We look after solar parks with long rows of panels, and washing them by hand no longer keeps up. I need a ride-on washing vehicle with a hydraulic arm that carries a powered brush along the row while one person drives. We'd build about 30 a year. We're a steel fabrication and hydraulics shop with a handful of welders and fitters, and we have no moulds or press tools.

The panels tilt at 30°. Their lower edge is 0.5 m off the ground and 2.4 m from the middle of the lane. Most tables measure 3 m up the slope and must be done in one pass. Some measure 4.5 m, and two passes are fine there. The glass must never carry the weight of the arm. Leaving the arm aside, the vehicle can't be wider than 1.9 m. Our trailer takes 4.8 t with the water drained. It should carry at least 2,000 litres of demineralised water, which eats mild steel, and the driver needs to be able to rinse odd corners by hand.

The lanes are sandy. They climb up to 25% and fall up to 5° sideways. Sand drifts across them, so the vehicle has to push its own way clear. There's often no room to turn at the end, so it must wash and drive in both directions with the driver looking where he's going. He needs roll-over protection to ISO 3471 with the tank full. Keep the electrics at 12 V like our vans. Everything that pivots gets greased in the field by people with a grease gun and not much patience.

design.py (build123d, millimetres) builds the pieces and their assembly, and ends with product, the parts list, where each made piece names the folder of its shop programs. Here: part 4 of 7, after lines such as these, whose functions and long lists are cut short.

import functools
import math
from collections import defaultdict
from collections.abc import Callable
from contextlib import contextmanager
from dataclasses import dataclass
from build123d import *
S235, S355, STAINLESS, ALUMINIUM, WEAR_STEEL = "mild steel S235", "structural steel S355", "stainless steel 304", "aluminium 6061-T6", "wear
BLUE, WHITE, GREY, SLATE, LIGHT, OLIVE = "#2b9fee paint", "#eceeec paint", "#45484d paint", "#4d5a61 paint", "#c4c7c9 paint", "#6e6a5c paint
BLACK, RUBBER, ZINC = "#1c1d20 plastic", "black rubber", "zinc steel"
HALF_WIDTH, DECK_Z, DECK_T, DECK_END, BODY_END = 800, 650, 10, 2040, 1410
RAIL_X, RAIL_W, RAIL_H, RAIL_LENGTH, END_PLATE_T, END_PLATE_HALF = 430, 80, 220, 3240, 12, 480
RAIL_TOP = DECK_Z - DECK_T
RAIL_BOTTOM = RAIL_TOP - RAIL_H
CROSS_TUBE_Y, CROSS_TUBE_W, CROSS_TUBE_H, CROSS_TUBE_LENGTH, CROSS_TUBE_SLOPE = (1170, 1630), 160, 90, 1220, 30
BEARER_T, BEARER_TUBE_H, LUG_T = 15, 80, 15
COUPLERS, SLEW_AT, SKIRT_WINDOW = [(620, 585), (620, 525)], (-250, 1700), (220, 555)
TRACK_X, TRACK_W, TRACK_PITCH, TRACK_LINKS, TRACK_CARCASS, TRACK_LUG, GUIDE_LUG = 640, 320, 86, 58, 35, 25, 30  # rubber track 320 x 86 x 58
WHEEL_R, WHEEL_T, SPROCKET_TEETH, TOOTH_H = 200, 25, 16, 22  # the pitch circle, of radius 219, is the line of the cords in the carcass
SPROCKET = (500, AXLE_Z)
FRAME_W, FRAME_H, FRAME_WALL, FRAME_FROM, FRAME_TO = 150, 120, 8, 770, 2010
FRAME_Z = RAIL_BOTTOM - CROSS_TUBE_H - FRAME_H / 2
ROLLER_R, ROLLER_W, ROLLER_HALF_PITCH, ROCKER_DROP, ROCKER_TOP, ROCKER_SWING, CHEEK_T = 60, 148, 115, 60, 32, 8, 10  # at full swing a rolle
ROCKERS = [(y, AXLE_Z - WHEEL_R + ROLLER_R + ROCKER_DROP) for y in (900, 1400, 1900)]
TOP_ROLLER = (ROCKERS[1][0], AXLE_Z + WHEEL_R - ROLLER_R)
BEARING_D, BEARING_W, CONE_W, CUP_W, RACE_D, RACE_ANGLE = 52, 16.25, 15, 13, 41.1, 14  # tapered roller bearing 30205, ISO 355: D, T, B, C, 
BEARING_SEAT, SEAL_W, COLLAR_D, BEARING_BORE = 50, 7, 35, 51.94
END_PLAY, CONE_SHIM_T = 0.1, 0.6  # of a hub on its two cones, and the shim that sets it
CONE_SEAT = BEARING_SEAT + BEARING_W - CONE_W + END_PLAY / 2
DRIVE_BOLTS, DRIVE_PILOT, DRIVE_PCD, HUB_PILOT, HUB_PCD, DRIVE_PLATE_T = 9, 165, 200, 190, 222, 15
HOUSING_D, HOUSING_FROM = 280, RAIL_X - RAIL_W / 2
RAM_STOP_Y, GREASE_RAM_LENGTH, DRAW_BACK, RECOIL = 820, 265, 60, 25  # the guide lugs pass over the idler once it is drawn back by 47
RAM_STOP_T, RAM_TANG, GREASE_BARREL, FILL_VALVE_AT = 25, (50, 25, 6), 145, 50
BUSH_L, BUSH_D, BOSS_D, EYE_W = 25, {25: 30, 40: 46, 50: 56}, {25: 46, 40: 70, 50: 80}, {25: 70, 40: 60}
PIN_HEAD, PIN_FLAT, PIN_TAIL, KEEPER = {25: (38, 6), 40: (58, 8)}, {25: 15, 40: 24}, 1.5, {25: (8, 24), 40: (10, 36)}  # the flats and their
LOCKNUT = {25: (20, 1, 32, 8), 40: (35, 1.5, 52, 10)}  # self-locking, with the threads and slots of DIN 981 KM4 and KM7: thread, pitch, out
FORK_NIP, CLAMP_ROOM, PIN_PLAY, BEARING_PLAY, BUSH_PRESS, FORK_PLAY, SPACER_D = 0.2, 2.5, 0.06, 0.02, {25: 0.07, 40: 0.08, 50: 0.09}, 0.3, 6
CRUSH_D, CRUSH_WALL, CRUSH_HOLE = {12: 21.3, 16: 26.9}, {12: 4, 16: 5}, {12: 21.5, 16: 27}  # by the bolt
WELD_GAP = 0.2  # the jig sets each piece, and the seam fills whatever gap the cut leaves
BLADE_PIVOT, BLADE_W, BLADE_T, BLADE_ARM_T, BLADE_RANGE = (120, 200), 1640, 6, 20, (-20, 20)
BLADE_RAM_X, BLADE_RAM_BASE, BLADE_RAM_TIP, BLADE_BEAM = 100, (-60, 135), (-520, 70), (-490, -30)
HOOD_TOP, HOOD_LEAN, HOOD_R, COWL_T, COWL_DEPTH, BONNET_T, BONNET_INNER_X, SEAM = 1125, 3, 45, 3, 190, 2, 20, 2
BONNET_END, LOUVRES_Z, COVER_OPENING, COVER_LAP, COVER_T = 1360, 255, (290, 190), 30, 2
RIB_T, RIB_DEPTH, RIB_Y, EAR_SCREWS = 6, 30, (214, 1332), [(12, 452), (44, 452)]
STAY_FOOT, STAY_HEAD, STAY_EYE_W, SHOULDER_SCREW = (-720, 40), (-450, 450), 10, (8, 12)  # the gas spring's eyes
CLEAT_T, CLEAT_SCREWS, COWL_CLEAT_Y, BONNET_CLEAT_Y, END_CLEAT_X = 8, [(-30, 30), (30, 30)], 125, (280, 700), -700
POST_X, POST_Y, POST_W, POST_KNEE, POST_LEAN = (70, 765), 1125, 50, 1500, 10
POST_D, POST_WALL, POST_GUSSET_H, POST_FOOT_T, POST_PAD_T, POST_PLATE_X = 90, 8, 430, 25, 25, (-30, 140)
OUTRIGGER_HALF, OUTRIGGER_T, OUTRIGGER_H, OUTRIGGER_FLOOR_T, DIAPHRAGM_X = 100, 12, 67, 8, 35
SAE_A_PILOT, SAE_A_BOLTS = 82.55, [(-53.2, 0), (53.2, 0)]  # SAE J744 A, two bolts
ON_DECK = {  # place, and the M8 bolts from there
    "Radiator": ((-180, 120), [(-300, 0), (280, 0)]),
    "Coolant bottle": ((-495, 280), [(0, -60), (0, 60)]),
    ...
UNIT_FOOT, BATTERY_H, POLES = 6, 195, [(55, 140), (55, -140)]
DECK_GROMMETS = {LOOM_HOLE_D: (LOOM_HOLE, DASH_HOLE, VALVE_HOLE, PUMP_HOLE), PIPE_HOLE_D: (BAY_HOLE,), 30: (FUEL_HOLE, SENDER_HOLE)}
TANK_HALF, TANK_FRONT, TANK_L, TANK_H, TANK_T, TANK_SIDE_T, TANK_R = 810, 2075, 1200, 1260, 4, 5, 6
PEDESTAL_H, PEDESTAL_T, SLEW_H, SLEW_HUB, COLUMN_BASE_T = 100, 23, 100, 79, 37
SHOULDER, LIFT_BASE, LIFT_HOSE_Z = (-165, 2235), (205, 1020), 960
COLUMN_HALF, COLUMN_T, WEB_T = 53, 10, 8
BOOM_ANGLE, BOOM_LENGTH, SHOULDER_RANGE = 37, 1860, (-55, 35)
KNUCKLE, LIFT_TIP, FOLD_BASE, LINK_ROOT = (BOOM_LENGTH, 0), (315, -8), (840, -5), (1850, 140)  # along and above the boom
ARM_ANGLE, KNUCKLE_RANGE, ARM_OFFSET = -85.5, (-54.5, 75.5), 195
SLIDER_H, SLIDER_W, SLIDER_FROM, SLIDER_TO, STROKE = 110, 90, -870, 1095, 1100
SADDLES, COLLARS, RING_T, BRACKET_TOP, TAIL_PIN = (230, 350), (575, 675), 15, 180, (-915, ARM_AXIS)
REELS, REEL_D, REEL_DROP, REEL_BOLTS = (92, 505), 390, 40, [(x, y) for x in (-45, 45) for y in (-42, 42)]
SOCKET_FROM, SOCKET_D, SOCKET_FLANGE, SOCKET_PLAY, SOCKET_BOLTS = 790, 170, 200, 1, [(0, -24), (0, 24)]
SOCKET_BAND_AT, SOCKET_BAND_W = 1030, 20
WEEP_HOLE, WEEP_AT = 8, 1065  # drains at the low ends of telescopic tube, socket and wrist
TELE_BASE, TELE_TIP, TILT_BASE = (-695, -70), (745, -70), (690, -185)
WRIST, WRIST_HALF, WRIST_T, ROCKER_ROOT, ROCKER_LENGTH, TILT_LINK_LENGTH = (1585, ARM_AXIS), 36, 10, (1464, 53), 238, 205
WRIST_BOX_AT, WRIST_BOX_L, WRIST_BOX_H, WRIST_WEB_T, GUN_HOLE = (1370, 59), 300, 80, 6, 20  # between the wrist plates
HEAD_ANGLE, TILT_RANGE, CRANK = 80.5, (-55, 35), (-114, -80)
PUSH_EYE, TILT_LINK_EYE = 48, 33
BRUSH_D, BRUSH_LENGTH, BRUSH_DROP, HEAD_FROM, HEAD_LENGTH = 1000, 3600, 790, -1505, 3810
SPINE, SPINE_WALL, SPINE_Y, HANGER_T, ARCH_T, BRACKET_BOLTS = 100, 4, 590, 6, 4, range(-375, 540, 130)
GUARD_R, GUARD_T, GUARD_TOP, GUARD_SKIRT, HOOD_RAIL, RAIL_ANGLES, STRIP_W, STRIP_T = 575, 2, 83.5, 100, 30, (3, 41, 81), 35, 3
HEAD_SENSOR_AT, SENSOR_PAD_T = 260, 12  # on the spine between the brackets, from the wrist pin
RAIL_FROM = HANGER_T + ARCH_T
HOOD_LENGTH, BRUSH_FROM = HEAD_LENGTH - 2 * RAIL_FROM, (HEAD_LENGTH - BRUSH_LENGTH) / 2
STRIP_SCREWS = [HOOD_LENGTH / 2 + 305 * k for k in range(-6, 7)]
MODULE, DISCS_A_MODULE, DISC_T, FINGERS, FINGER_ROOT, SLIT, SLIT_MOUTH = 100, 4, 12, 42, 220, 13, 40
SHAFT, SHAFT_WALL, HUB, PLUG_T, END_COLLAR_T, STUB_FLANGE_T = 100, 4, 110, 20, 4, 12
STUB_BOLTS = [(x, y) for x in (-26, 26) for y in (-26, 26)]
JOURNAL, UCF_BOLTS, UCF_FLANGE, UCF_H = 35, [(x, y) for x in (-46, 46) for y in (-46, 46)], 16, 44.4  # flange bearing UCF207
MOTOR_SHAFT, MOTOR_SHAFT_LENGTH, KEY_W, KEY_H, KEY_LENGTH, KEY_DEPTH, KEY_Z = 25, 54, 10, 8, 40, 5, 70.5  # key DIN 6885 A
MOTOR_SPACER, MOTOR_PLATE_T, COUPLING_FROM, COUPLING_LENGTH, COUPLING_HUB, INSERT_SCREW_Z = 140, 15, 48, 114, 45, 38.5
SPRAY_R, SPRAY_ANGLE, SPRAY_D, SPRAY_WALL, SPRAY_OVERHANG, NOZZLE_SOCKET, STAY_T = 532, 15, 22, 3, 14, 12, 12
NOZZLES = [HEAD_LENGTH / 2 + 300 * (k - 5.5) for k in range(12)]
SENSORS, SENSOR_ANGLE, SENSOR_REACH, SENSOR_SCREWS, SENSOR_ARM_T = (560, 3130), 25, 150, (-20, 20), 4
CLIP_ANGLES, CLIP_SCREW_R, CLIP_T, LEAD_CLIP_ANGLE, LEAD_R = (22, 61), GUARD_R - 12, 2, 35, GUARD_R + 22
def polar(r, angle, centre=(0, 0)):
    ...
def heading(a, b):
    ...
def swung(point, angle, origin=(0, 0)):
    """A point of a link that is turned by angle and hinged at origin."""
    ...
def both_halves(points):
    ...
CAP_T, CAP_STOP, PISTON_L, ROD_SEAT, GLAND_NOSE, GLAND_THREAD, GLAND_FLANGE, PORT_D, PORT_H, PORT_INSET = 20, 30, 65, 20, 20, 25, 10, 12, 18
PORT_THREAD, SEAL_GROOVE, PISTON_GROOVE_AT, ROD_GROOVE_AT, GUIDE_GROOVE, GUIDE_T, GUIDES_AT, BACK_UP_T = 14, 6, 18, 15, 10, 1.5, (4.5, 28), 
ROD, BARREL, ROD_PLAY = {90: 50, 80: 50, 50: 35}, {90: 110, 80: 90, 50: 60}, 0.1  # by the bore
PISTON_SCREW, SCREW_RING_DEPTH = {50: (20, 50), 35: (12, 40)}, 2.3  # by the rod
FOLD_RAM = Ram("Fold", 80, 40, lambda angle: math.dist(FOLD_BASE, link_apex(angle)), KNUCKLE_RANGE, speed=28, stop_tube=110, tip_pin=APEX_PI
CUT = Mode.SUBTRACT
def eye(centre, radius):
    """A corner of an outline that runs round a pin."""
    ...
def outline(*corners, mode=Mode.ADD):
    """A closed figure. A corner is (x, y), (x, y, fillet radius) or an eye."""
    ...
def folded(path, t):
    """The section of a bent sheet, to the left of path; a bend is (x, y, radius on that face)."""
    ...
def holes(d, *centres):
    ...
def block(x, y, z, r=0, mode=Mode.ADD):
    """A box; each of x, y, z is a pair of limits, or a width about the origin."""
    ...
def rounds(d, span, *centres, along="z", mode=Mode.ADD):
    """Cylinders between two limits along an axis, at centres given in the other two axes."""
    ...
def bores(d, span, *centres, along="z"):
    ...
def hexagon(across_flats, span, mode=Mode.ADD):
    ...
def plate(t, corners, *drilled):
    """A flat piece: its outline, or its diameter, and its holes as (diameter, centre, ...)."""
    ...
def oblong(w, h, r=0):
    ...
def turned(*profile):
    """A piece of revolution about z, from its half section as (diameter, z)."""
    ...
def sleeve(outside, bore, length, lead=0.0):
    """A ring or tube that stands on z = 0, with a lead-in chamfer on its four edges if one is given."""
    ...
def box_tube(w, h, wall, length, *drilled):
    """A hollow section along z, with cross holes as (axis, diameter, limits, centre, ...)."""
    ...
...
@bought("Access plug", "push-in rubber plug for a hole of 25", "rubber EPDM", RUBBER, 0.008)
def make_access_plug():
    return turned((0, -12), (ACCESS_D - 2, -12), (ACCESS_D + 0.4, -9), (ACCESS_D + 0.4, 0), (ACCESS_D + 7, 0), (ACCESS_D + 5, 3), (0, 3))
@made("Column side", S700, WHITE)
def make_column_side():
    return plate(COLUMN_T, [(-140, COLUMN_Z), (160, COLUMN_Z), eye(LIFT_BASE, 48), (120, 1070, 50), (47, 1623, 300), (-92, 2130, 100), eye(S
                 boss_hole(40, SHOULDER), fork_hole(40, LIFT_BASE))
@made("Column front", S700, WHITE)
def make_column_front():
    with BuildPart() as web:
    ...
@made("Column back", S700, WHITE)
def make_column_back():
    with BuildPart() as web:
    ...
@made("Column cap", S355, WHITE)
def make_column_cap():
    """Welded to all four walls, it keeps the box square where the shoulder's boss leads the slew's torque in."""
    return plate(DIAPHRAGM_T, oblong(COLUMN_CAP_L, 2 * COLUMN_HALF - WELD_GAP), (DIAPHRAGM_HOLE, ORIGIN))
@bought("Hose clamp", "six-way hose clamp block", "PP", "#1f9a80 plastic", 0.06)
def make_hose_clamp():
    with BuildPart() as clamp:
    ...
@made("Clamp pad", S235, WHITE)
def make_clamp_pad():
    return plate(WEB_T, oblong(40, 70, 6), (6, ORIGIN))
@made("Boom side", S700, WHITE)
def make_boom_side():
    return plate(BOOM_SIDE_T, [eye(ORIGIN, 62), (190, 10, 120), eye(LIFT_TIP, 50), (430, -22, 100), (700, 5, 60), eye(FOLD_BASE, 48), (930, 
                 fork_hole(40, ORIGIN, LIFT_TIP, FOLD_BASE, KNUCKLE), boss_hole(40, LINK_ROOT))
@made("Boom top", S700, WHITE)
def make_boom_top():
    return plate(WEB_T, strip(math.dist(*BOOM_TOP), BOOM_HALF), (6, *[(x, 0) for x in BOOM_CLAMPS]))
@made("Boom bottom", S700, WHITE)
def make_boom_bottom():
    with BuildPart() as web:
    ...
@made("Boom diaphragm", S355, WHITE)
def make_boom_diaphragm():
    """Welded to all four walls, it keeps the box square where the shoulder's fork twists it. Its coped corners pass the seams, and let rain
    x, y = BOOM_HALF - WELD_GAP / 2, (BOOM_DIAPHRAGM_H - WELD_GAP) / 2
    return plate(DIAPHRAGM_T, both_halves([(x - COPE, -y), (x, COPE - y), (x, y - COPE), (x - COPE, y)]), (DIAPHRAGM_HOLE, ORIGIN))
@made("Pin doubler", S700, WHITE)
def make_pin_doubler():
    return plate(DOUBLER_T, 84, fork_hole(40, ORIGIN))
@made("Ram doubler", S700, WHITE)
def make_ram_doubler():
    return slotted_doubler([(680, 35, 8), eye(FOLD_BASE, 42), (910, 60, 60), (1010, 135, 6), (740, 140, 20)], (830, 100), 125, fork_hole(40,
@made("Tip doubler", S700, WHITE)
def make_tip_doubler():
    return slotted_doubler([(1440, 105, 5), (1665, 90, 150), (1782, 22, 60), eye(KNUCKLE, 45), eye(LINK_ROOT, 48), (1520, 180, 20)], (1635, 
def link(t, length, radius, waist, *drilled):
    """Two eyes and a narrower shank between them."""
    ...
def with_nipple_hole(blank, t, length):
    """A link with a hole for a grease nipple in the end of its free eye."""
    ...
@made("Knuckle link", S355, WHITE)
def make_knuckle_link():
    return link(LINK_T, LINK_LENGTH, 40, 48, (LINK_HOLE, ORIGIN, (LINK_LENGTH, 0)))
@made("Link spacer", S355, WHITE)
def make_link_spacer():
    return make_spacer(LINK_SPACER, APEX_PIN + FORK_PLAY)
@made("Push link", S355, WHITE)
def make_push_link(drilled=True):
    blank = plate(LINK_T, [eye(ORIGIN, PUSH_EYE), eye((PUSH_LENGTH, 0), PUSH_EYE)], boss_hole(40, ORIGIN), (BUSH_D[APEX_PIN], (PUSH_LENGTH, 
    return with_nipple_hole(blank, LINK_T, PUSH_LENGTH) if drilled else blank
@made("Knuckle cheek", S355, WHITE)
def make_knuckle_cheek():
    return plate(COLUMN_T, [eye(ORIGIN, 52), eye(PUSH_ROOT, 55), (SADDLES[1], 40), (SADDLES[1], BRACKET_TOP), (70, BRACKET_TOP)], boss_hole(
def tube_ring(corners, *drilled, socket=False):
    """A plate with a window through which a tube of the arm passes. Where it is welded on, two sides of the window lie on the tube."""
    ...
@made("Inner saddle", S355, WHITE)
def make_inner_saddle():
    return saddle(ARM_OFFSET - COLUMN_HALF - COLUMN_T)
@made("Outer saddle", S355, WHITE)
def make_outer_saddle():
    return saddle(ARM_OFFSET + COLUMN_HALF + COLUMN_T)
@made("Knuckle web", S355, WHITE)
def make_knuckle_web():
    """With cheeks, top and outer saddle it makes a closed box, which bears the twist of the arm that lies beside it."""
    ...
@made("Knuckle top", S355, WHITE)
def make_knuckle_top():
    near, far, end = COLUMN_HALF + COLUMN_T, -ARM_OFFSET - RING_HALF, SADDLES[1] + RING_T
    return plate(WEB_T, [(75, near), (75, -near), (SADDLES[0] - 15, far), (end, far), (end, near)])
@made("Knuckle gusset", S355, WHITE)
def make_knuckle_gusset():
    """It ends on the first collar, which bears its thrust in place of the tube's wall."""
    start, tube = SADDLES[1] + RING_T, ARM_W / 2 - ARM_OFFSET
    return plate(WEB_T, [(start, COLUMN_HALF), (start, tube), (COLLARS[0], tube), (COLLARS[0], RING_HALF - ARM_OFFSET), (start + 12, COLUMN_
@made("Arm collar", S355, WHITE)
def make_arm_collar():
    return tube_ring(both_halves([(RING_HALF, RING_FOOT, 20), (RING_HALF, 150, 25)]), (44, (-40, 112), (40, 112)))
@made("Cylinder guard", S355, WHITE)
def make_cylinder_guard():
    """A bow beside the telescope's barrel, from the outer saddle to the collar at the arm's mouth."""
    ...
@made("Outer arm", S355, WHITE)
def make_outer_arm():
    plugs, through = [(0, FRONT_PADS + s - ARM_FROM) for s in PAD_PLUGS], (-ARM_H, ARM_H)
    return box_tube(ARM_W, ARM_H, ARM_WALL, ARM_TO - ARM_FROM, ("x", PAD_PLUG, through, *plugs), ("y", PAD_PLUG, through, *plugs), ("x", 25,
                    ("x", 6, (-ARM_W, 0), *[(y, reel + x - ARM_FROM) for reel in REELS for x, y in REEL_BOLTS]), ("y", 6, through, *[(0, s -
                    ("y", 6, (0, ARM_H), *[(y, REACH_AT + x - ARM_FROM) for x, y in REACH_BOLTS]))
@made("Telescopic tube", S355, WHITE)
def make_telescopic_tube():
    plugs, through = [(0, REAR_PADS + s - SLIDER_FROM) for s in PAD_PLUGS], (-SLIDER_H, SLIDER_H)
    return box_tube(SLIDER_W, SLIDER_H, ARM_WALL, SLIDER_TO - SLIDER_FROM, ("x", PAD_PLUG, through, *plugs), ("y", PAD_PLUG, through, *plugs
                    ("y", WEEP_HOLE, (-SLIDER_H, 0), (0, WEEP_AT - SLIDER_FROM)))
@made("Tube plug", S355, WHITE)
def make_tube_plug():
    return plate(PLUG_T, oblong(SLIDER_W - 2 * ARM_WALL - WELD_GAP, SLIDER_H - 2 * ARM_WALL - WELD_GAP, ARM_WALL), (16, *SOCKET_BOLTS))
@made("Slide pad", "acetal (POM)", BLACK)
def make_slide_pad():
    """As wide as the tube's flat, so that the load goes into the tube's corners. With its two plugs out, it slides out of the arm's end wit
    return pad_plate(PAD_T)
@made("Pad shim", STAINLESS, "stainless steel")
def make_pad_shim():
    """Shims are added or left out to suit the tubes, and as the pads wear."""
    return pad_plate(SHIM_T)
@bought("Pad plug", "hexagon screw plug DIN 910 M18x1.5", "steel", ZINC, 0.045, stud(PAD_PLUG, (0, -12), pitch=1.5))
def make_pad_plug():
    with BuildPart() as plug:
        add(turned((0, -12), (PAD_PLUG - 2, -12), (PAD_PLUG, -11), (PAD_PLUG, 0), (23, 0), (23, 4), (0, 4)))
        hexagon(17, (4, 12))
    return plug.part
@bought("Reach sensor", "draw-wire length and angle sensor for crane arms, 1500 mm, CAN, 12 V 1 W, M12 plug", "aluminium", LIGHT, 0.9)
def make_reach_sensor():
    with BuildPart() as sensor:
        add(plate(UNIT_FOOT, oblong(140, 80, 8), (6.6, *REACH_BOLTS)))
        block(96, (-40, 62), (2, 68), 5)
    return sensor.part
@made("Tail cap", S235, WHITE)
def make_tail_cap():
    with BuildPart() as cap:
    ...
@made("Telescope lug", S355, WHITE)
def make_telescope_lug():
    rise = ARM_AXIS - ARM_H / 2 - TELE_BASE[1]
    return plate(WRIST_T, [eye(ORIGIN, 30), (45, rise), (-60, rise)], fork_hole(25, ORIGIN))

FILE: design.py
@bought("Hose reel", "spring hose reel 390 with rotary union and slip ring, stainless wetted parts, for 1.5 m of twin line", "steel", "#1c1d20 paint", 11)
def make_hose_reel():
    with BuildPart() as reel:
        add(plate(UNIT_FOOT, oblong(116, 108, 10), (6.6, *REEL_BOLTS)))
        rounds(56, (UNIT_FOOT, 55))
        with Locations((0, -REEL_DROP)):
            add(turned((0, 50), (REEL_D - 40, 50), (REEL_D, 58), (REEL_D, 62), (260, 62), (260, 128), (REEL_D, 128), (REEL_D, 132), (REEL_D - 40, 140), (150, 140), (140, 165), (0, 165)))
    return reel.part


# ---- Wrist

@made("Socket heel", S355, WHITE)
def make_socket_heel():
    return tube_ring([eye(ORIGIN, SOCKET_FLANGE / 2), (-56, -165, 10), (56, -165, 10)], socket=True)


@made("Socket flange", S355, WHITE)
def make_socket_flange():
    return tube_ring(SOCKET_FLANGE, socket=True)


@made("Socket tube", S355, WHITE)
def make_socket_tube():
    with BuildPart() as tube:
        add(sleeve(SOCKET_D, SOCKET_D - 10, SLIDER_TO - SOCKET_FROM - 2 * RING_T))
        bores(12, (-SOCKET_D, SOCKET_D), (0, SOCKET_BAND_AT - SOCKET_FROM - RING_T), along="x")
        bores(WEEP_HOLE, (-SOCKET_D, 0), (0, WEEP_AT - SOCKET_FROM - RING_T), along="y")
    return tube.part


@made("Socket band", S355, WHITE)
def make_socket_band(drilled=True):
    """Its two jack screws take up the socket's play on the telescopic tube."""
    with BuildPart() as band:
        add(plate(SOCKET_BAND_W, SOCKET_FLANGE - 4, (SOCKET_D + FORK_PLAY, ORIGIN)))
        if drilled:
            bores(10, (-SOCKET_D, SOCKET_D), (0, SOCKET_BAND_W / 2), along="x")
    return band.part


@made("Socket end", S355, WHITE)
def make_socket_end():
    return plate(RING_T, SOCKET_FLANGE - 16, (17.5, *SOCKET_BOLTS))


@made("Socket lug", S355, WHITE)
def make_socket_lug():
    reach = SOCKET_FROM - TELE_TIP[0]
    return plate(WRIST_T, [eye(ORIGIN, 28), (reach, -30), (reach, 50)], fork_hole(25, ORIGIN))


@made("Wrist plate", S355, WHITE)
def make_wrist_plate():
    root = SLIDER_TO + RING_T
    return plate(WRIST_T, [(root, 130), (root, -45), (985, -112, 150), eye(TILT_BASE, 36), (960, -215, 300), (1170, -170, 200), (1300, -40, 150), (1410, 5, 100), eye(WRIST, 42), (1460, 108, 100)],
                 boss_hole(25, WRIST, ROCKER_ROOT), fork_hole(25, TILT_BASE))


@made("Wrist web", S355, WHITE)
def make_wrist_web():
    """Two of them close the wrist plates into a box, which bears the head's twist. The grease gun reaches the rocker's boss through the upper one."""
    nose, top = WRIST_BOX_L / 2, WRIST_BOX_H / 2
    foot = WRIST_WEB_T + WELD_GAP / 2 - top
    with BuildPart() as web:
        with BuildSketch():
            folded([(nose, foot), (nose, top, 2.5 * WRIST_WEB_T), (-nose, top)], WRIST_WEB_T)
        extrude(amount=WRIST_HALF - WELD_GAP / 2, both=True)
        bores(GUN_HOLE, (top - WRIST_WEB_T, top), (ROCKER_ROOT[0] - WRIST_BOX_AT[0], 0), along="y")
        bores(WEEP_HOLE, (nose - WRIST_WEB_T, nose), (foot + 1.5 * WEEP_HOLE, 0), along="x")
    return web.part


MANIFOLD_AT, MANIFOLD_BOLTS = 940, [(-55, 0), (55, 0)]


@made("Manifold pad", S355, WHITE)
def make_manifold_pad():
    return plate(12, oblong(150, 30, 5), (8, *MANIFOLD_BOLTS))


@bought("Head manifold", "proportional cartridge valve block for tilt (250 bar) and brush (behind a reducing and relief valve of 145 bar), coils 12 V 1.5 A, "
        "with quick couplers, a water tee and a sensor junction box", "aluminium", LIGHT, 2.7)
def make_head_manifold():
    with BuildPart() as manifold:
        block(150, 90, (0, 40), 3)
        rounds(24, (-105, 105), (-26, 20), (26, 20), along="x")
        rounds(36, (45, 95), (0, 20), along="y")
        hexagon(24, (40, 62))  # the reducing valve, which holds the brush motor to its 400 Nm
        bores(9, (0, 40), *MANIFOLD_BOLTS)
    return manifold.part


@made("Wrist rocker", S355, SLATE)
def make_wrist_rocker():
    return link(WRIST_T, ROCKER_LENGTH, 27, 36, (25, ORIGIN, (ROCKER_LENGTH, 0)))


@made("Rocker tie", S355, SLATE)
def make_rocker_tie():
    with BuildPart() as tie:
        rounds(25, (0, SPINE))
    return tie.part


@made("Tilt link", S355, SLATE)
def make_tilt_link(drilled=True):
    blank = link(WRIST_T, TILT_LINK_LENGTH, TILT_LINK_EYE, 40, boss_hole(25, ORIGIN), (BUSH_D[25], (TILT_LINK_LENGTH, 0)))
    return with_nipple_hole(blank, WRIST_T, TILT_LINK_LENGTH) if drilled else blank


# ---- Brush head

BRACKET_BOLT_Y = SPINE_Y + 15
SPINE_TOP = SPINE_Y + SPINE / 2
BRACKET_HOLES = [(x, BRACKET_BOLT_Y - BRUSH_DROP) for x in BRACKET_BOLTS]


@made("Head bracket", S355, LIGHT)
def make_head_bracket():
    top, foot = SPINE_TOP - BRUSH_DROP, SPINE_Y - 25 - BRUSH_DROP
    return plate(WRIST_T, [(-450, foot, 10), (610, foot, 10), (610, top, 10), (110, -70, 120), eye(ORIGIN, 40), eye(CRANK, 34), (-175, -120, 30), (-450, top - 10, 10)],
                 (25, ORIGIN, CRANK), (13, *BRACKET_HOLES))


@made("Spine", S355, LIGHT)
def make_spine():
    return box_tube(SPINE, SPINE, SPINE_WALL, HEAD_LENGTH - 2 * HANGER_T, ("x", CRUSH_HOLE[12], (-SPINE, SPINE), *[(BRACKET_BOLT_Y - SPINE_Y, x - HEAD_FROM - HANGER_T) for x in BRACKET_BOLTS]))


@made("Sensor pad", S355, LIGHT)
def make_sensor_pad():
    return plate(SENSOR_PAD_T, oblong(60, 116, 8), (8, *ON_DECK["Slope sensor"][1]))


@made("Hanger", S355, LIGHT)
def make_hanger():
    with BuildPart() as hanger:
        with BuildSketch(Plane.XZ.offset(75)):
            folded(both_halves([(85, -55), (85, HANGER_T, 15)]), HANGER_T)
        extrude(amount=-75 - SPINE_TOP - 8)
        with BuildSketch():
            outline(eye(ORIGIN, 24), (-24, -80), (24, -80))  # the brush's stub enters from below
        extrude(amount=HANGER_T, mode=CUT)
        bores(13, (0, HANGER_T), *UCF_BOLTS)
    return hanger.part


SPRAY_AT = polar(SPRAY_R, SPRAY_ANGLE)


def socket_way(x, y, width):
    """A notch under a spray tube's hole, through which its nozzle sockets pass."""
    block((x - width / 2, x + width / 2), (y - SPRAY_D / 2 - NOZZLE_SOCKET - 1.5, y), (0, STAY_T), mode=CUT)


@made("Hood arch", S235, LIGHT)
def make_hood_arch():
    with BuildPart() as arch:
        with BuildSketch():
            Circle(GUARD_R)
            Circle(GUARD_R - 40, mode=CUT)
            outline((SPINE / 2, -14), (GUARD_R + 1, -14), (GUARD_R + 1, GUARD_R), (SPINE / 2, GUARD_R), mode=Mode.INTERSECT)
            outline((40, -14), (GUARD_R - 20, -14), (GUARD_R - 20, 14), (40, 14))
            with Locations(SPRAY_AT):
                Circle(SPRAY_D)
            holes(SPRAY_D + FORK_PLAY, SPRAY_AT)
            holes(6.6, *[polar(CLIP_SCREW_R, angle) for angle in CLIP_ANGLES])
        extrude(amount=ARCH_T)
        socket_way(*SPRAY_AT, 15)
    return arch.part


@made("Hood rail", S355, LIGHT)
def make_hood_rail():
    return box_tube(HOOD_RAIL, HOOD_RAIL, 1.5, HOOD_LENGTH, ("x", 3.8, (0, HOOD_RAIL), *[(0, z) for z in STRIP_SCREWS]))


@made("Clamp strip", ALUMINIUM, WHITE)
def make_clamp_strip():
    with BuildPart() as bar:
        block(STRIP_T, STRIP_W, (0, HOOD_LENGTH))
        bores(5.5, (-STRIP_T, STRIP_T), *[(0, z) for z in STRIP_SCREWS], along="x")
    return bar.part


@made("Splash sheet", "PC", "clear")
def make_splash_sheet():
    with BuildPart() as sheet:
        with BuildSketch():
            folded([polar(GUARD_R, GUARD_TOP), (GUARD_R, GUARD_R * math.tan(math.radians(GUARD_TOP / 2)), GUARD_R), (GUARD_R, -GUARD_SKIRT)], GUARD_T)
        extrude(amount=HOOD_LENGTH)
        with Locations(*[Rotation(0, 0, angle) for angle in RAIL_ANGLES]):
            bores(12, (GUARD_R - 5, GUARD_R + 5), *[(0, z) for z in STRIP_SCREWS], along="x")  # wide, for the sheet's growth in the sun
        with Locations(Rotation(0, 0, SENSOR_ANGLE)):
            bores(6.6, (GUARD_R - 5, GUARD_R + 5), *[(0, z + dz - RAIL_FROM) for z in SENSORS for dz in SENSOR_SCREWS], along="x")
        with Locations(Rotation(0, 0, LEAD_CLIP_ANGLE)):
            bores(6.6, (GUARD_R - 5, GUARD_R + 5), *[(0, z - RAIL_FROM) for z in SENSORS], along="x")
    return sheet.part


@made("Sheet clip", "aluminium 5052-H32", WHITE)
def make_sheet_clip():
    """Screwed to an arch, it holds down the splash sheet's end between two strips."""
    with BuildPart() as clip:
        with BuildSketch(Plane.XZ):
            folded([(GUARD_R + GUARD_T, 40), (GUARD_R + GUARD_T, 0, CLIP_T), (CLIP_SCREW_R - 10, 0)], CLIP_T)
        extrude(amount=55, both=True)
        bores(6.6, (-CLIP_T, 0), (CLIP_SCREW_R, 0))
    return clip.part


@bought("Lead clip", "stand-off clip for a lead of 6, with an M6 insert", "PA6", "#d9dadc plastic", 0.012, tapped(6, (0, 12)))
def make_lead_clip():
    height = LEAD_R - GUARD_R - GUARD_T
    with BuildPart() as clip:
        block(30, 18, (0, height + 8), 2)
        bores(7, (-9, 9), (0, height), along="y")
        block(4, 18, (height, height + 8), mode=CUT)
        bores(6, (0, 12))
    return clip.part


SENSOR_KNEE = polar(30, SENSOR_ANGLE - 90)


@made("Sensor arm", "aluminium 5052-H32", WHITE)
def make_sensor_arm():
    with BuildPart() as arm:
        with BuildSketch():
            folded([polar(20, SENSOR_ANGLE + 90), (*SENSOR_KNEE, 10), (SENSOR_REACH + 30, SENSOR_KNEE[1])], SENSOR_ARM_T)
        extrude(amount=32, both=True)
        bores(30.5, (-50, 0), (SENSOR_REACH, 0), along="y")
        with Locations(Rotation(0, 0, SENSOR_ANGLE)):
            bores(6.6, (-5, 5), *[(0, z) for z in SENSOR_SCREWS], along="x")
    return arm.part


@bought("Gap sensor", "ultrasonic sensor M30x1.5, 200 to 2000 mm, 12 V 0.5 W, 4 to 20 mA, M12 plug", STAINLESS, "stainless steel", 0.16, stud(30, (0, -45), pitch=1.5))
def make_gap_sensor():
    with BuildPart() as sensor:
        rounds(30, (-45, 35))
        hexagon(36, (0, 5))
        rounds(14, (35, 55))
    return sensor.part


@bought("Sensor nut", "thin nut M30x1.5", STAINLESS, "stainless steel", 0.02, tapped(30, (0, 5), pitch=1.5))
def make_sensor_nut():
    with BuildPart() as nut:
        hexagon(36, (0, 5))
        bores(30, (0, 5))
    return nut.part


@made("Spray tube", STAINLESS, "stainless steel")
def make_spray_tube():
    with BuildPart() as tube:
        with Locations((0, 0, -SPRAY_OVERHANG)):
            add(sleeve(SPRAY_D, SPRAY_D - 2 * SPRAY_WALL, HEAD_LENGTH + 2 * SPRAY_OVERHANG))
        bores(8, (-SPRAY_D, 0), *[(0, z) for z in NOZZLES], along="y")
    return tube.part


STAY_EYE, STAY_R = polar(SPRAY_R, SPRAY_ANGLE - RAIL_ANGLES[0]), SPRAY_D / 2 + 8
RAIL_R = GUARD_R - 0.15 - HOOD_RAIL / 2


@made("Spray stay", S355, LIGHT)
def make_spray_stay():
    with BuildPart() as stay:
        add(plate(STAY_T, [(RAIL_R - 11, HOOD_RAIL / 2), (RAIL_R + 11, HOOD_RAIL / 2), eye(STAY_EYE, STAY_R), (STAY_EYE[0] - STAY_R, STAY_EYE[1] - 35, 20)], (SPRAY_D + FORK_PLAY, STAY_EYE)))
        socket_way(*STAY_EYE, 17)
        bores(6, (STAY_EYE[0] - SPRAY_D, STAY_EYE[0]), (STAY_EYE[1], STAY_T / 2), along="x")
    return stay.part


@bought("Nozzle socket", "stainless weld-on socket M8x1", STAINLESS, "stainless steel", 0.01, tapped(8, (NOZZLE_SOCKET, 2), pitch=1))
def make_nozzle_socket():
    return turned((4, -SPRAY_WALL), (7.8, -SPRAY_WALL), (7.8, 0), (14, 0), (14, NOZZLE_SOCKET), (8, NOZZLE_SOCKET), (8, 2), (4, 2))


@bought("Nozzle", "flat-fan nozzle M8x1, 110 degrees, 1 l/min at 4 bar", STAINLESS, "stainless steel", 0.01, stud(8, (0, -8), pitch=1))
def make_nozzle():
    with BuildPart() as nozzle:
        hexagon(11, (0, 6))
        rounds(8, (-8, 10))
        bores(1.2, (-8, 10))
    return nozzle.part


def tube_fitting(tail):
    with BuildPart() as fitting:
        hexagon(32, (0, 28))
        if tail:
            rounds(16, (28, 28 + tail))
            bores(11, (0, 28 + tail))
        bores(SPRAY_D, (0, SPRAY_OVERHANG + HANGER_T))
    return fitting.part


@bought("Spray inlet", "stainless press fitting 22 with hose tail", STAINLESS, "stainless steel", 0.12)
def make_spray_inlet():
    return tube_fitting(25)


@bought("Spray cap", "stainless press end cap 22", STAINLESS, "stainless steel", 0.1)
def make_spray_cap():
    return tube_fitting(0)


@made("Brush shaft", ALUMINIUM, "aluminium")
def make_brush_shaft():
    return box_tube(SHAFT, SHAFT, SHAFT_WALL, BRUSH_LENGTH)


@made("Shaft plug", ALUMINIUM, "aluminium")
def make_shaft_plug():
    side = SHAFT - 2 * SHAFT_WALL - WELD_GAP
    return plate(PLUG_T, oblong(side, side, SHAFT_WALL), (10, *STUB_BOLTS), (20, ORIGIN))


@made("Module hub", "PVC", BLACK)
def make_module_hub():
    return box_tube(HUB, HUB, 4.8, MODULE - 0.2)


DISC_OUTLINE = [swung((x, y), 360 * k / FINGERS) for k in range(FINGERS) for x, y in ((BRUSH_D / 2, -SLIT_MOUTH / 2), (FINGER_ROOT, -SLIT / 2), (FINGER_ROOT, SLIT / 2), (BRUSH_D / 2, SLIT_MOUTH / 2))]
DISC_BORE = oblong(HUB, HUB, 9.6)


@made("Foam disc", "foam", "#1f62e6 plastic")
def make_foam_disc():
    with BuildPart() as disc:
        with BuildSketch():
            outline(*DISC_OUTLINE)
            outline(*DISC_BORE, mode=CUT)
        extrude(amount=DISC_T)
    return disc.part


@made("End collar", ALUMINIUM, "aluminium")
def make_end_collar():
    return plate(END_COLLAR_T, 240, (11, *STUB_BOLTS), (20 + FORK_PLAY, ORIGIN))


STUB_FACE, STUB_D = END_COLLAR_T - BRUSH_FROM, JOURNAL - BEARING_PLAY


def stub(end):
    """A flanged journal; z runs outward from the hanger's outer face."""
    with BuildPart() as piece:
        add(turned((0, STUB_FACE - 14), (18, STUB_FACE - 14), (19.96, STUB_FACE - 13), (19.96, STUB_FACE), (98, STUB_FACE), (98, STUB_FACE + STUB_FLANGE_T), (50, STUB_FACE + STUB_FLANGE_T),
                   (44, STUB_FACE + STUB_FLANGE_T + 3), (44, 1.5), (STUB_D, 1.5), (STUB_D, end - 1), (STUB_D - 2, end), (0, end)))
        bores(11, (STUB_FACE, STUB_FACE + STUB_FLANGE_T), *STUB_BOLTS)
    return piece.part


@made("Idle stub", STAINLESS, "stainless steel")
def make_idle_stub():
    return stub(COUPLING_FROM)


@made("Drive stub", STAINLESS, "stainless steel")
def make_drive_stub(keyway=True):
    with BuildPart() as piece:
        add(stub(COUPLING_FROM + COUPLING_HUB))
        if keyway:
            with BuildSketch(Plane.YZ.offset(JOURNAL / 2 - KEY_DEPTH)), Locations((0, KEY_Z)):
                SlotOverall(KEY_LENGTH, KEY_W, rotation=90)
            extrude(amount=KEY_H, mode=CUT)
    return piece.part


@bought("Key", "parallel key DIN 6885 A 10 x 8 x 40", "steel", "steel", 0.024)
def make_key():
    with BuildPart() as key:
        with BuildSketch(Plane.YZ):
            SlotOverall(KEY_LENGTH, KEY_W, rotation=90)
        extrude(amount=KEY_H)
    return key.part


FLANGE_BEARING = "self-aligning flange bearing UCF207, sealed, locked by set screws"


@bought("Bearing housing", FLANGE_BEARING, "cast iron", SLATE, 1.1)
def make_bearing_housing():
    with BuildPart() as housing:
        add(plate(UCF_FLANGE, oblong(117, 117, 12), (14, *UCF_BOLTS)))
        rounds(92, (UCF_FLANGE, 34))
        bores(56.1, (0, 34))
    return housing.part


@bought("Bearing insert", FLANGE_BEARING, "steel", "steel", 0.4, *[tapped(8, (-23.5, -JOURNAL / 2), (0, INSERT_SCREW_Z), along=axis) for axis in "xy"])
def make_bearing_insert():
    with BuildPart() as insert:
        add(turned((JOURNAL, 1.5), (47, 1.5), (47, 9), (56, 9), (56, 29), (47, 29), (47, UCF_H), (JOURNAL, UCF_H)))
        for axis in "xy":
            bores(8, (-JOURNAL, 0), (0, INSERT_SCREW_Z), along=axis)
    return insert.part


@made("Motor spacer", STAINLESS, "stainless steel")
def make_motor_spacer():
    return sleeve(22, 14, MOTOR_SPACER)


@made("Motor plate", S355, LIGHT)
def make_motor_plate():
    return plate(MOTOR_PLATE_T, oblong(144, 132, 14), (SAE_A_PILOT + FORK_PLAY, ORIGIN), (13, *UCF_BOLTS), (12, *SAE_A_BOLTS))


SET_SCREWS = {20: JOURNAL, COUPLING_LENGTH - 20: MOTOR_SHAFT}  # along the coupling: the shaft that it bears on


@bought("Coupling", "steel jaw coupling, size 38, spider 64 Shore D, 405 Nm rated and 810 Nm peak, bores 35 and 25 with keyways", "steel", "steel", 3, *[tapped(8, (-40, -d / 2), (0, z), along="x") for z, d in SET_SCREWS.items()])
def make_coupling():
    with BuildPart() as coupling:
        end = [(0, 0), (80, 0), (80, COUPLING_HUB), (76, COUPLING_HUB)]
        add(turned(*end, *[(d, COUPLING_LENGTH - z) for d, z in end[::-1]]))
        keyed_bore((0, COUPLING_LENGTH))
        keyed_bore((0, COUPLING_LENGTH / 2), JOURNAL)
        bores(8, (-45, 0), *[(0, z) for z in SET_SCREWS], along="x")
    return coupling.part


# ---- Assembly. Each call of fit is a step of the order: it places copies, and names their body and what they are joined to

PLACES, BODIES, JOINS, ORDER = defaultdict(list), {"carrier": []}, [], []
JOINTS, LOOPS, STOPS, COUPLES, SPRINGS, DRIVES, PORTS = [], [], [], [], [], [], {}
BENCH = [(Location(), "carrier", ORDER)]
X, Y, Z = Vector(1, 0, 0), Vector(0, 1, 0), Vector(0, 0, 1)
FLIP, ABOUT_FACE = Rot(180, 0, 0), Rot(0, 180, 0)
SIDE_VIEW, FRONT_VIEW = Plane.YZ.location, Plane.XZ.location
REARWARD = Plane((0, 0, 0), x_dir=-X, z_dir=Y).location  # z runs to the rear, y up
LENGTHWISE = Rot(0, 90, 0)  # z runs along a link's x
ON_TOP = Rot(-90, 0, 0)  # z runs along a link's y


def at(point=ORIGIN, z=0, angle=0):
    return Pos(*point[:2], z) * Rot(0, 0, angle)


def toward(a, b):
    return at(a, 0, heading(a, b))


def facing(side):
    return Location() if side > 0 else FLIP


def pair(half, t, place=Location()):
    """Two like plates of thickness t, half to each side of the middle."""
    return [place * Pos(0, 0, -half - t), place * Pos(0, 0, half)]


def point(place, local=(0, 0, 0)):
    return [round(v, 3) for v in (place * Pos(*local)).position]


def direction(place, local):
    return [round(v, 6) for v in (place * Pos(local)).position - place.position]


def here():
    return BENCH[-1][0]


def step(copies, way):
    """way: the direction from which they come, several straight moves, or how they are put in place."""
    how = {"in_place": way} if isinstance(way, str) else {"path": [direction(here(), move) for move in way]} if isinstance(way, list) else {"from": direction(here(), way.normalized()), "travel": 6000}
    BENCH[-1][2].append({"put": copies, **(how if BENCH[-1][2] else {})})


@contextmanager
def within(place=Location(), body=None, group=None, way=Z):
    """What follows is placed in that frame and belongs to that body. A group is built aside, and then comes in from way."""
    frame, outer_body, outer_steps = BENCH[-1]
    steps = [] if group else outer_steps
    BENCH.append((frame * place, body or outer_body, steps))
    yield
    if group:
        ORDER.append({"group": group, "steps": steps})
        BENCH[-1] = (frame * place, None, outer_steps)
        step(["@" + group], way)
    BENCH.pop()


def place_copies(name, places, body=None):
    copies = []
    for place in places if isinstance(places, list) else [places]:
        PLACES[name].append(here() * place)
        copies.append(f"{name}-{len(PLACES[name])}")
    BODIES.setdefault(body or BENCH[-1][1], []).extend(copies)
    return copies


def fit(name, places=Location(), way=Z, body=None, **joins):
    copies = place_copies(name, places, body)
    step(copies, way)
    JOINS.extend([copy, other, kind] for kind, others in joins.items() for copy in copies for other in others)
    return copies


def fit_pair(name, half, t, place=Location(), each_to=None, **joins):
    """Two like plates, each from its own side."""
    return [fit(name, spot, side * Z, **({"weld": [each_to[k]]} if each_to else joins))[0] for k, (spot, side) in enumerate(zip(pair(half, t, place), (-1, 1)))]


def fit_unit(place, way, *parts):
    """The parts of one bought unit, as (name, body) or (name, body, place within the unit)."""
    copies = [place_copies(name, place * inner[0] if inner else place, body)[0] for name, body, *inner in parts]
    step(copies, way)
    return copies

def screws(name, centres, z=0, place=Location(), then=None):
    """Screws or nuts that bear on the plane z of place, and come from above it. then: the way out, where a straight one is barred."""
    kind, size = name.rsplit(" ", 1)
    PIECES[name] = {"bought": f"{STANDARDS[kind]} {size}", "finish": ZINC}
    with within(place):
        if then is None:
            return fit(name, [at(centre, z) for centre in centres])
        lift = float(size.partition("x")[2] or 25) + 3
        return [fit(name, at(centre, z), [lift * Z, *(then if isinstance(then, list) else [then])])[0] for centre in centres]


def pin(d, grip, centre=ORIGIN, side=-1, body=None, then=(), nut_then=(), name="Pin", flat=0):
    """A pin whose head lies on that side, and its locknut. flat: where that looks; then, nut_then: the ways out, where a straight one is barred."""
    thread, pitch, _, height = LOCKNUT[d]
    made(f"{name} {d}x{grip}", "alloy steel 42CrMo4", ZINC, threads=stud(thread, (grip + 2 - FORK_NIP, grip + height + PIN_TAIL), pitch=pitch))
    bought(f"Locknut {d}", f"self-locking slotted round nut M{thread}x{pitch} with nylon ring", "steel", ZINC, {25: 0.02, 40: 0.07}[d], tapped(thread, (0, height), pitch=pitch))
    with within(at(centre), body):
        fit(f"{name} {d}x{grip}", at(angle=flat) * facing(-side) * Pos(0, 0, -grip / 2), [side * (grip + 20) * Z, *then] if then else side * Z)
        fit(f"Locknut {d}", facing(-side) * Pos(0, 0, grip / 2), [-side * (height + 4) * Z, *(nut_then or then)] if nut_then or then else -side * Z)


def keepers(d, grip, fork, *centres, side=-1, then=None):
    """A bar on the fork beside each pin's head keeps the pin from turning."""
    made(f"Pin keeper {d}", S355, LIGHT)
    fit(f"Pin keeper {d}", [at(centre) * facing(side) * at(z=grip / 2) for centre in centres], [side * 15 * Z, 3000 * then] if then else side * Z, weld=fork)


def grease_nipple(centre, radius, angle, then=()):
    with within(at(centre, 0, angle)):
        fit("Grease nipple", Pos(radius, 0, 0) * LENGTHWISE, [8 * X, *then] if then else X)


def boss(d, length, centre=ORIGIN, finish=WHITE, name="Boss", way=Z, nipple=90, rim=None, then=(), **joins):
    """nipple: where its grease nipple looks; rim: the radius at which that sits, if a plate covers the boss."""
    made(f"{name} {d}x{length}", S355, finish)
    copy = fit(f"{name} {d}x{length}", at(centre, -length / 2, nipple), way, **joins)
    grease_nipple(centre, rim or BOSS_D[d] / 2, nipple, then)
    return copy


def bushes(d, width, seats, centre=ORIGIN, length=BUSH_L, then=None):
    """A bronze bush in each end of a boss, or in each of two link plates."""
    made(f"Bush {d}x{length}", "phosphor bronze", "bronze")
    for side, seat in zip((-1, 1), seats * 2):
        fit(f"Bush {d}x{length}", at(centre) * facing(side) * Pos(0, 0, width / 2 - length), [side * (length + 3) * Z, then] if then else side * Z, press=[seat])


def o_ring(inside):
    PIECES[f"O ring {inside}x3"] = {"bought": f"ORING {inside}x3", "material": "rubber NBR"}
    return f"O ring {inside}x3"


def clinch_nuts(sheet, centres, place, way=Z):
    """Nuts M6 that are pressed into a sheet, whose face is the plane z = 0 of place."""
    PIECES["Clinch nut M6"] = {"bought": "CLINCH M6"}
    with within(place):
        fit("Clinch nut M6", [at(centre) for centre in centres], way, press=sheet)


def grommets(hole, t, sheet, places, way=Z):
    bought(f"Grommet {hole}x{t}", f"cable grommet for a hole of {hole} in {t} mm plate", "rubber EPDM", RUBBER, hole * (t + 9) / 80000)
    fit(f"Grommet {hole}x{t}", places, way, snap=sheet)


def edge_trim(window, web, place, then=()):
    """Keeps hoses off the cut edge of a window, whose outer face is the plane z = 0 of place."""
    name = "Edge trim {}x{}x{}".format(*window)
    bought(name, f"rubber edge trim for {WEB_T} mm plate, cut to length", "rubber EPDM", RUBBER, (window[0] + window[1]) / 15000)
    outward = Vector(direction(place, -Z))
    fit(name, place, [20 * outward, *then] if then else outward, snap=web)


def crush_tubes(length, section, places, way):
    """Welded through a hollow section, so that a bolt clamps solid steel."""
    made(f"Crush tube {length}", S355, GREY)
    fit(f"Crush tube {length}", [place * at(z=-length / 2) for place in places], way, weld=section)


def cover(name, opening, place):
    with within(place):
        fit(name)
        screws("Button screw M6x10", cover_screws(opening), COVER_T)


def spacers(length, half, centre, plates):
    made(f"Spacer {length}", S355, WHITE)
    return [(f"Spacer {length}", spot, plate) for spot, plate in zip(pair(half - length, length, at(centre)), plates)]


def joint(name, on, moves, centre=ORIGIN, kind="hinge", axis=Z, **more):
    JOINTS.append({"name": name, "type": kind, "on": on, "moves": moves, "at": point(here(), centre), "axis": direction(here(), axis), **more})


def loop(a, b, centre):
    LOOPS.append({"between": [a, b], "at": point(here(), centre), "axis": direction(here(), Z)})


def drive(name, by, rated, peak, speed, brake=True):
    DRIVES.append({"joint": name, "by": by, "rated": rated, "peak": peak, "speed": speed, "brake": brake})  # only the tracks have brakes: valves hold the cylinders, and the worm the slew


def cylinder(ram, base, tip, way, clock, bodies=None):
    """Builds a cylinder on the bench and lays it between its pins. clock: where its ports look, about its axis. Gives the pairs that drive and that stop it."""
    name, bore, rod, length, radius, width = ram.name, ram.bore, ram.rod, ram.span(0), BOSS_D[ram.pin] / 2, EYE_W[ram.pin]
    barrel_body, rod_body = bodies or (f"{name.lower()} barrel", f"{name.lower()} rod")
    start, tip_pin = radius + CAP_T, ram.tip_pin or ram.pin
    mouth, piston_z = start + ram.barrel, start + CAP_STOP + ram.out
    made(f"Cap {bore}", S355, SLATE)
    made(f"{name} barrel", S355, SLATE)
    made(f"Gland collar {bore}", S355, SLATE, threads=tapped(bore + 5, (GLAND_THREAD, 0), pitch=2))
    made(f"Gland {bore}", "cast iron", SLATE, threads=stud(bore + 5, (5, GLAND_THREAD - 3), pitch=2))
    made(f"Piston {bore}", "cast iron", "cast iron")
    made(f"{name} rod", S355, "chrome")
    bought(f"Piston seal {bore}", f"double-acting polyurethane piston seal {bore} x {bore - 10} x {SEAL_GROOVE} with energiser, 400 bar", "TPU", "#2a62b8 plastic", 0.02)
    bought(f"Guide ring {bore}", f"piston guide strip {GUIDE_GROOVE} x {GUIDE_T} from the roll, cut for a bore of {bore}", "PTFE", "#6b5a45 plastic", 0.008, flexible=True)
    bought(f"Back-up ring {bore}", f"polyester back-up ring {bore} x {BACK_UP_T} for an O-ring of 3", "TPE", "#d9d6c0 plastic", 0.001)
    bought(f"Rod seal {rod}", f"polyurethane U-cup rod seal {rod} x {rod + 8} x {SEAL_GROOVE}", "TPU", "#2a62b8 plastic", 0.007)
    bought(f"Wiper {rod}", f"press-in rod wiper {rod} x {rod + 8} x 5", "rubber NBR", RUBBER, 0.005)
    ports = [Rot(0, 0, clock) * Pos(BARREL[bore] / 2, 0, start + z) * Rot(0, 90, 180) for z in ram.ports]
    with within(group=f"{name} cylinder", way=way), within(toward(base, tip) * LENGTHWISE, barrel_body):
        barrel = fit(f"{name} barrel", at(z=start, angle=clock))
        cap = fit(f"Cap {bore}", at(z=radius), -Z, weld=barrel)
        fit(f"Gland collar {bore}", at(z=mouth), weld=barrel)
        fit("Port boss", ports, Vector(polar(1, clock)), weld=barrel)
        with within(LENGTHWISE.inverse()):
            bushes(ram.pin, width, boss(ram.pin, width, finish=SLATE, name="Eye", way=-X, nipple=ram.nipples[0], weld=cap))
        with within(body=rod_body, group=f"{name} rod"):
            rod_copy = fit(f"{name} rod", at(z=piston_z + PISTON_L - ROD_SEAT))
            with within(at(z=length) * LENGTHWISE.inverse()):
                bushes(tip_pin, width, boss(tip_pin, width, finish=SLATE, name="Eye", way=X, nipple=ram.nipples[1], weld=rod_copy))
            with within(at(z=mouth + GLAND_THREAD) * FLIP, barrel_body, f"{name} gland"):
                gland = fit(f"Gland {bore}")
                fit(f"Rod seal {rod}", at(z=ROD_GROOVE_AT), "opened")  # the seals are endless, and are folded or stretched into their grooves
                fit(f"Back-up ring {bore}", at(z=GLAND_THREAD + GLAND_NOSE - 12 - BACK_UP_T), "opened")
                fit(o_ring(bore - 5), at(z=GLAND_THREAD + GLAND_NOSE - 10), "opened")
                fit(f"Wiper {rod}", at(z=5 - GLAND_FLANGE) * FLIP, -Z, press=gland)
            stop = []
            if ram.stop_tube:
                made(f"{name} stop tube", S355, "steel")
                stop = fit(f"{name} stop tube", at(z=piston_z + PISTON_L), -Z, glue=rod_copy)
            fit(o_ring(PISTON_SCREW[rod][0] + 2), at(z=piston_z + PISTON_L - ROD_SEAT - SCREW_RING_DEPTH / 2), -Z)
            piston = fit(f"Piston {bore}", at(z=piston_z), -Z)
            fit(f"Piston seal {bore}", at(z=piston_z + PISTON_GROOVE_AT), "opened")
            fit(f"Guide ring {bore}", [at(z=piston_z + z) for z in GUIDES_AT], "opened")
            screws("Cap screw M{}x{}".format(*PISTON_SCREW[rod]), [ORIGIN], place=at(z=piston_z + 22) * FLIP)
        for fitting, port in zip(("Holding valve", "Pipe coupling" if ram is FOLD_RAM else "Banjo"), ports):
            with within(port):
                fit(fitting, at(z=PORT_H))
        PORTS[name] = (barrel_body, here() * ports[0] * at(z=PORT_H), ram.ports[1] - ram.ports[0])
    return barrel + piston, piston + cap, (stop or piston) + gland


def stroke(name, ram, on, moves, centre, axis, parts):
    """The slide that a cylinder drives, from the piston on the cap to the piston on the gland."""
    (by, *stops), ends = parts, [round(-ram.out, 1) + 0, round(ram.stroke - ram.out, 1)]
    joint(name, on, moves, centre, "slide", axis, range=ends)
    STOPS.extend({"joint": name, "at": end, "between": between} for end, between in zip(ends, stops))
    drive(name, by, *map(ram.force, ram.bar, ram.push_bar), ram.speed)


def swinging_cylinder(ram, base, tip, on, pushes, way, clock):
    """A cylinder that swings on one body and pushes another, with the joints that close its loop."""
    name = ram.name.lower()
    joint(f"{name} trunnion", on, f"{name} barrel", base)
    stroke(f"{name} cylinder", ram, f"{name} barrel", f"{name} rod", base, Vector(polar(1, heading(base, tip))), cylinder(ram, base, tip, way, clock))
    loop(f"{name} rod", pushes, tip)


def wheel(name, on, centre, way, idler=False):
    """A roller or the idler, built on the bench with its bearings, seals and collars."""
    with within(at(centre), name, name, way):
        hub = rim = fit("Idler hub" if idler else "Roller")
        if idler:
            rim = fit("Idler wheel", at(z=-WHEEL_T / 2), weld=hub)
        fit("Cone spacer", at(z=-CONE_SEAT), body=on)
        fit("Cone shim", at(z=CONE_SEAT - CONE_SHIM_T), body=on)
        for side in (1, -1):
            with within(facing(side)):
                cup, _ = fit_unit(Location(), Z, ("Roller bearing", name, at(z=BEARING_SEAT)), ("Roller bearing cone", on, at(z=CONE_SEAT)))
                JOINS.append([cup, *hub, "press"])
                fit("Roller seal", at(z=ROLLER_W / 2 - SEAL_W), press=hub)
                fit("Seal collar", at(z=CONE_SEAT + CONE_W), body=on)
    joint(name, on, name, centre)
    return rim


def on_deck(name, foot=UNIT_FOOT):
    fit(name, at(ON_DECK[name][0], DECK_Z))
    screws("Hex bolt M8x16", deck_bolts(name), DECK_Z + foot)


SIDES = {"left": 1, "right": -1}
TRACK = {side: Pos(side * TRACK_X, 0, 0) * SIDE_VIEW for side in SIDES.values()}
BLADE = Pos(0, *BLADE_PIVOT) * SIDE_VIEW
HOOD = at(z=DECK_Z)
STAY = HOOD * Pos(0, RIB_Y[0], 0) * FRONT_VIEW
TANK = Pos(0, TANK_FRONT, RAIL_TOP)
CRANE = Plane((*SLEW_AT, 0), x_dir=-X, z_dir=Y).location
BOOM = CRANE * at(SHOULDER, 0, BOOM_ANGLE)
ARM = BOOM * at(KNUCKLE, 0, ARM_ANGLE)
JIB = ARM * at(z=ARM_OFFSET)
HEAD = JIB * at(WRIST, 0, HEAD_ANGLE)
BRUSH_IN_HEAD = at((HEAD_FROM, -BRUSH_DROP)) * LENGTHWISE
BRUSH = HEAD * BRUSH_IN_HEAD
FAR_END = at(z=HEAD_LENGTH) * ABOUT_FACE
BLADE_FORK, BLADE_RAM_FORK = EYE_W[40] // 2 + 1, COLUMN_HALF
ROCKER_BOSSES, ROCKER_STOPS = {}, {}


def weld_chassis():
    rails = fit("Chassis rail", [Pos(x, END_PLATE_T, RAIL_TOP - RAIL_H / 2) * REARWARD for x in (RAIL_X, -RAIL_X)])
    front = fit("End plate", Pos(0, END_PLATE_T, 0) * FRONT_VIEW, -Y, weld=rails)
    fit("End plate", Pos(0, RAIL_LENGTH + 2 * END_PLATE_T, 0) * FRONT_VIEW, Y, weld=rails)
    crosses = fit("Cross tube", [Pos(-CROSS_TUBE_LENGTH / 2, y, RAIL_BOTTOM - CROSS_TUBE_H / 2) * SIDE_VIEW for y in CROSS_TUBE_Y], -Z, weld=rails)
    for tube, y in zip(crosses, CROSS_TUBE_Y):
        fit("Cross tube cap", [Pos(side * CROSS_TUBE_LENGTH / 2, y, RAIL_BOTTOM - CROSS_TUBE_H / 2) * Rot(0, side * CROSS_TUBE_SLOPE, 0) for side in (1, -1)], weld=[tube])
    for name, side in SIDES.items():
        with within(TRACK[side]):
            frame = fit("Track frame", at((FRAME_FROM, FRAME_Z)) * LENGTHWISE, -Y, weld=crosses)
            fit("Ram stop", at((RAM_STOP_Y - RAM_STOP_T, FRAME_Z)) * LENGTHWISE, -X, weld=frame)
            drive_plate = fit("Drive plate", pair(FRAME_W / 2, DRIVE_PLATE_T, at(SPROCKET))[side < 0], -Y, weld=frame)
            with within(group=f"{name} drive housing", way=-Y):
                housing = fit("Drive housing", at(SPROCKET) * facing(side) * at(z=HOUSING_FROM - TRACK_X), weld=drive_plate)
                fit_pair("Housing saddle", 10, DRIVE_PLATE_T, at(SPROCKET, side * (RAIL_X - TRACK_X)), weld=housing + [rails[side < 0]])
            fit("Top roller lug", pair(FRAME_W / 2, CHEEK_T, at(TOP_ROLLER)), Y, weld=frame)
            stops = [spot for centre in ROCKERS for spot in pair(FRAME_W / 2, DRIVE_PLATE_T, at(centre))[::side]]
            ROCKER_STOPS[side] = fit("Rocker stop", stops[1:], -Y, weld=frame)[::2]
            ROCKER_BOSSES[side] = fit("Rocker boss", [at(centre, (1 - FRAME_W) / 2, -90) for centre in ROCKERS], -Y, weld=frame)
    bearer = fit("Blade bearer", at(z=RAIL_BOTTOM - BEARER_T), -Z, weld=rails)
    fit("Bearer tube", Pos(RAIL_W / 2 - RAIL_X, END_PLATE_T + 80, RAIL_BOTTOM + BEARER_TUBE_H / 2) * SIDE_VIEW, weld=rails + bearer)
    with within(BLADE):
        for side in SIDES.values():
            with within(at(z=side * RAIL_X)):
                lugs = fit("Blade pivot lug", pair(BLADE_FORK, LUG_T), -Y, weld=bearer)
                keepers(40, 2 * (BLADE_FORK + LUG_T), [lugs[side > 0]], ORIGIN, side=side)
        with within(at(z=BLADE_RAM_X)):
            lugs = fit("Blade ram lug", pair(BLADE_RAM_FORK, COLUMN_T, at(BLADE_RAM_BASE)), -Y, weld=bearer)
            keepers(40, CHEEK_GRIP, lugs[1:], BLADE_RAM_BASE, side=1, then=-Y)
            for name, spot, lug in spacers(BLADE_RAM_FORK - BLADE_FORK, BLADE_RAM_FORK, BLADE_RAM_BASE, lugs):
                fit(name, spot, -Y, weld=[lug])
    under_deck, boxes = rails + front, []
    for (x, angle), side in zip(POSTS, (-1, 1)):
        root, foot = at((RAIL_X + side * RAIL_W / 2, POST_Y), RAIL_TOP, 180 - angle), at((x, POST_Y), RAIL_TOP, angle)
        ribs = fit("Outrigger", pair(OUTRIGGER_HALF, OUTRIGGER_T, root * FRONT_VIEW), weld=rails[:1])
        pad = fit("Post pad", foot * at(z=-POST_PAD_T), weld=ribs)
        boxes.append((root, ribs + fit("Outrigger diaphragm", foot * Pos(DIAPHRAGM_X, 0, 0) * SIDE_VIEW, [-60 * Z, -400 * Y, 3000 * Z], weld=ribs + pad)))
        under_deck += ribs + pad
    deck = fit("Deck", at(z=RAIL_TOP), weld=under_deck)
    for root, webs in boxes:
        fit("Outrigger floor", root * at(z=-OUTRIGGER_H - OUTRIGGER_FLOOR_T), [-20 * Z, 1300 * Y, 3000 * Z], weld=webs + rails[:1])
    fit("Left skirt", way=X, weld=deck + front)
    fit("Right skirt", way=-X, weld=deck + front)
    beams = fit("Pedestal beam", [Pos(-END_PLATE_HALF, SLEW_AT[1] + y, DECK_Z + PEDESTAL_H / 2) * SIDE_VIEW for y in (-160, 160)], weld=deck)
    fit("Pedestal plate", at(SLEW_AT, DECK_Z + PEDESTAL_H), weld=beams)
    fit("Hood cleat", [HOOD * plane.location * at(z=-t - CLEAT_T) for planes, t in ((COWL_FLANKS, COWL_T), (BONNET_FLANKS, BONNET_T)) for plane in planes], weld=deck)
    fit("Upright cleat", [HOOD * plane.location * at(z=-CLEAT_T) for plane in (*LATCH_KEEPERS, BONNET_BACK.offset(-BONNET_T))], weld=deck)
    fit("Stay lug", STAY * at(STAY_FOOT, -RIB_T), weld=deck)
    for d, centres in DECK_GROMMETS.items():
        grommets(d, DECK_T, deck, [at(centre, DECK_Z) for centre in centres])
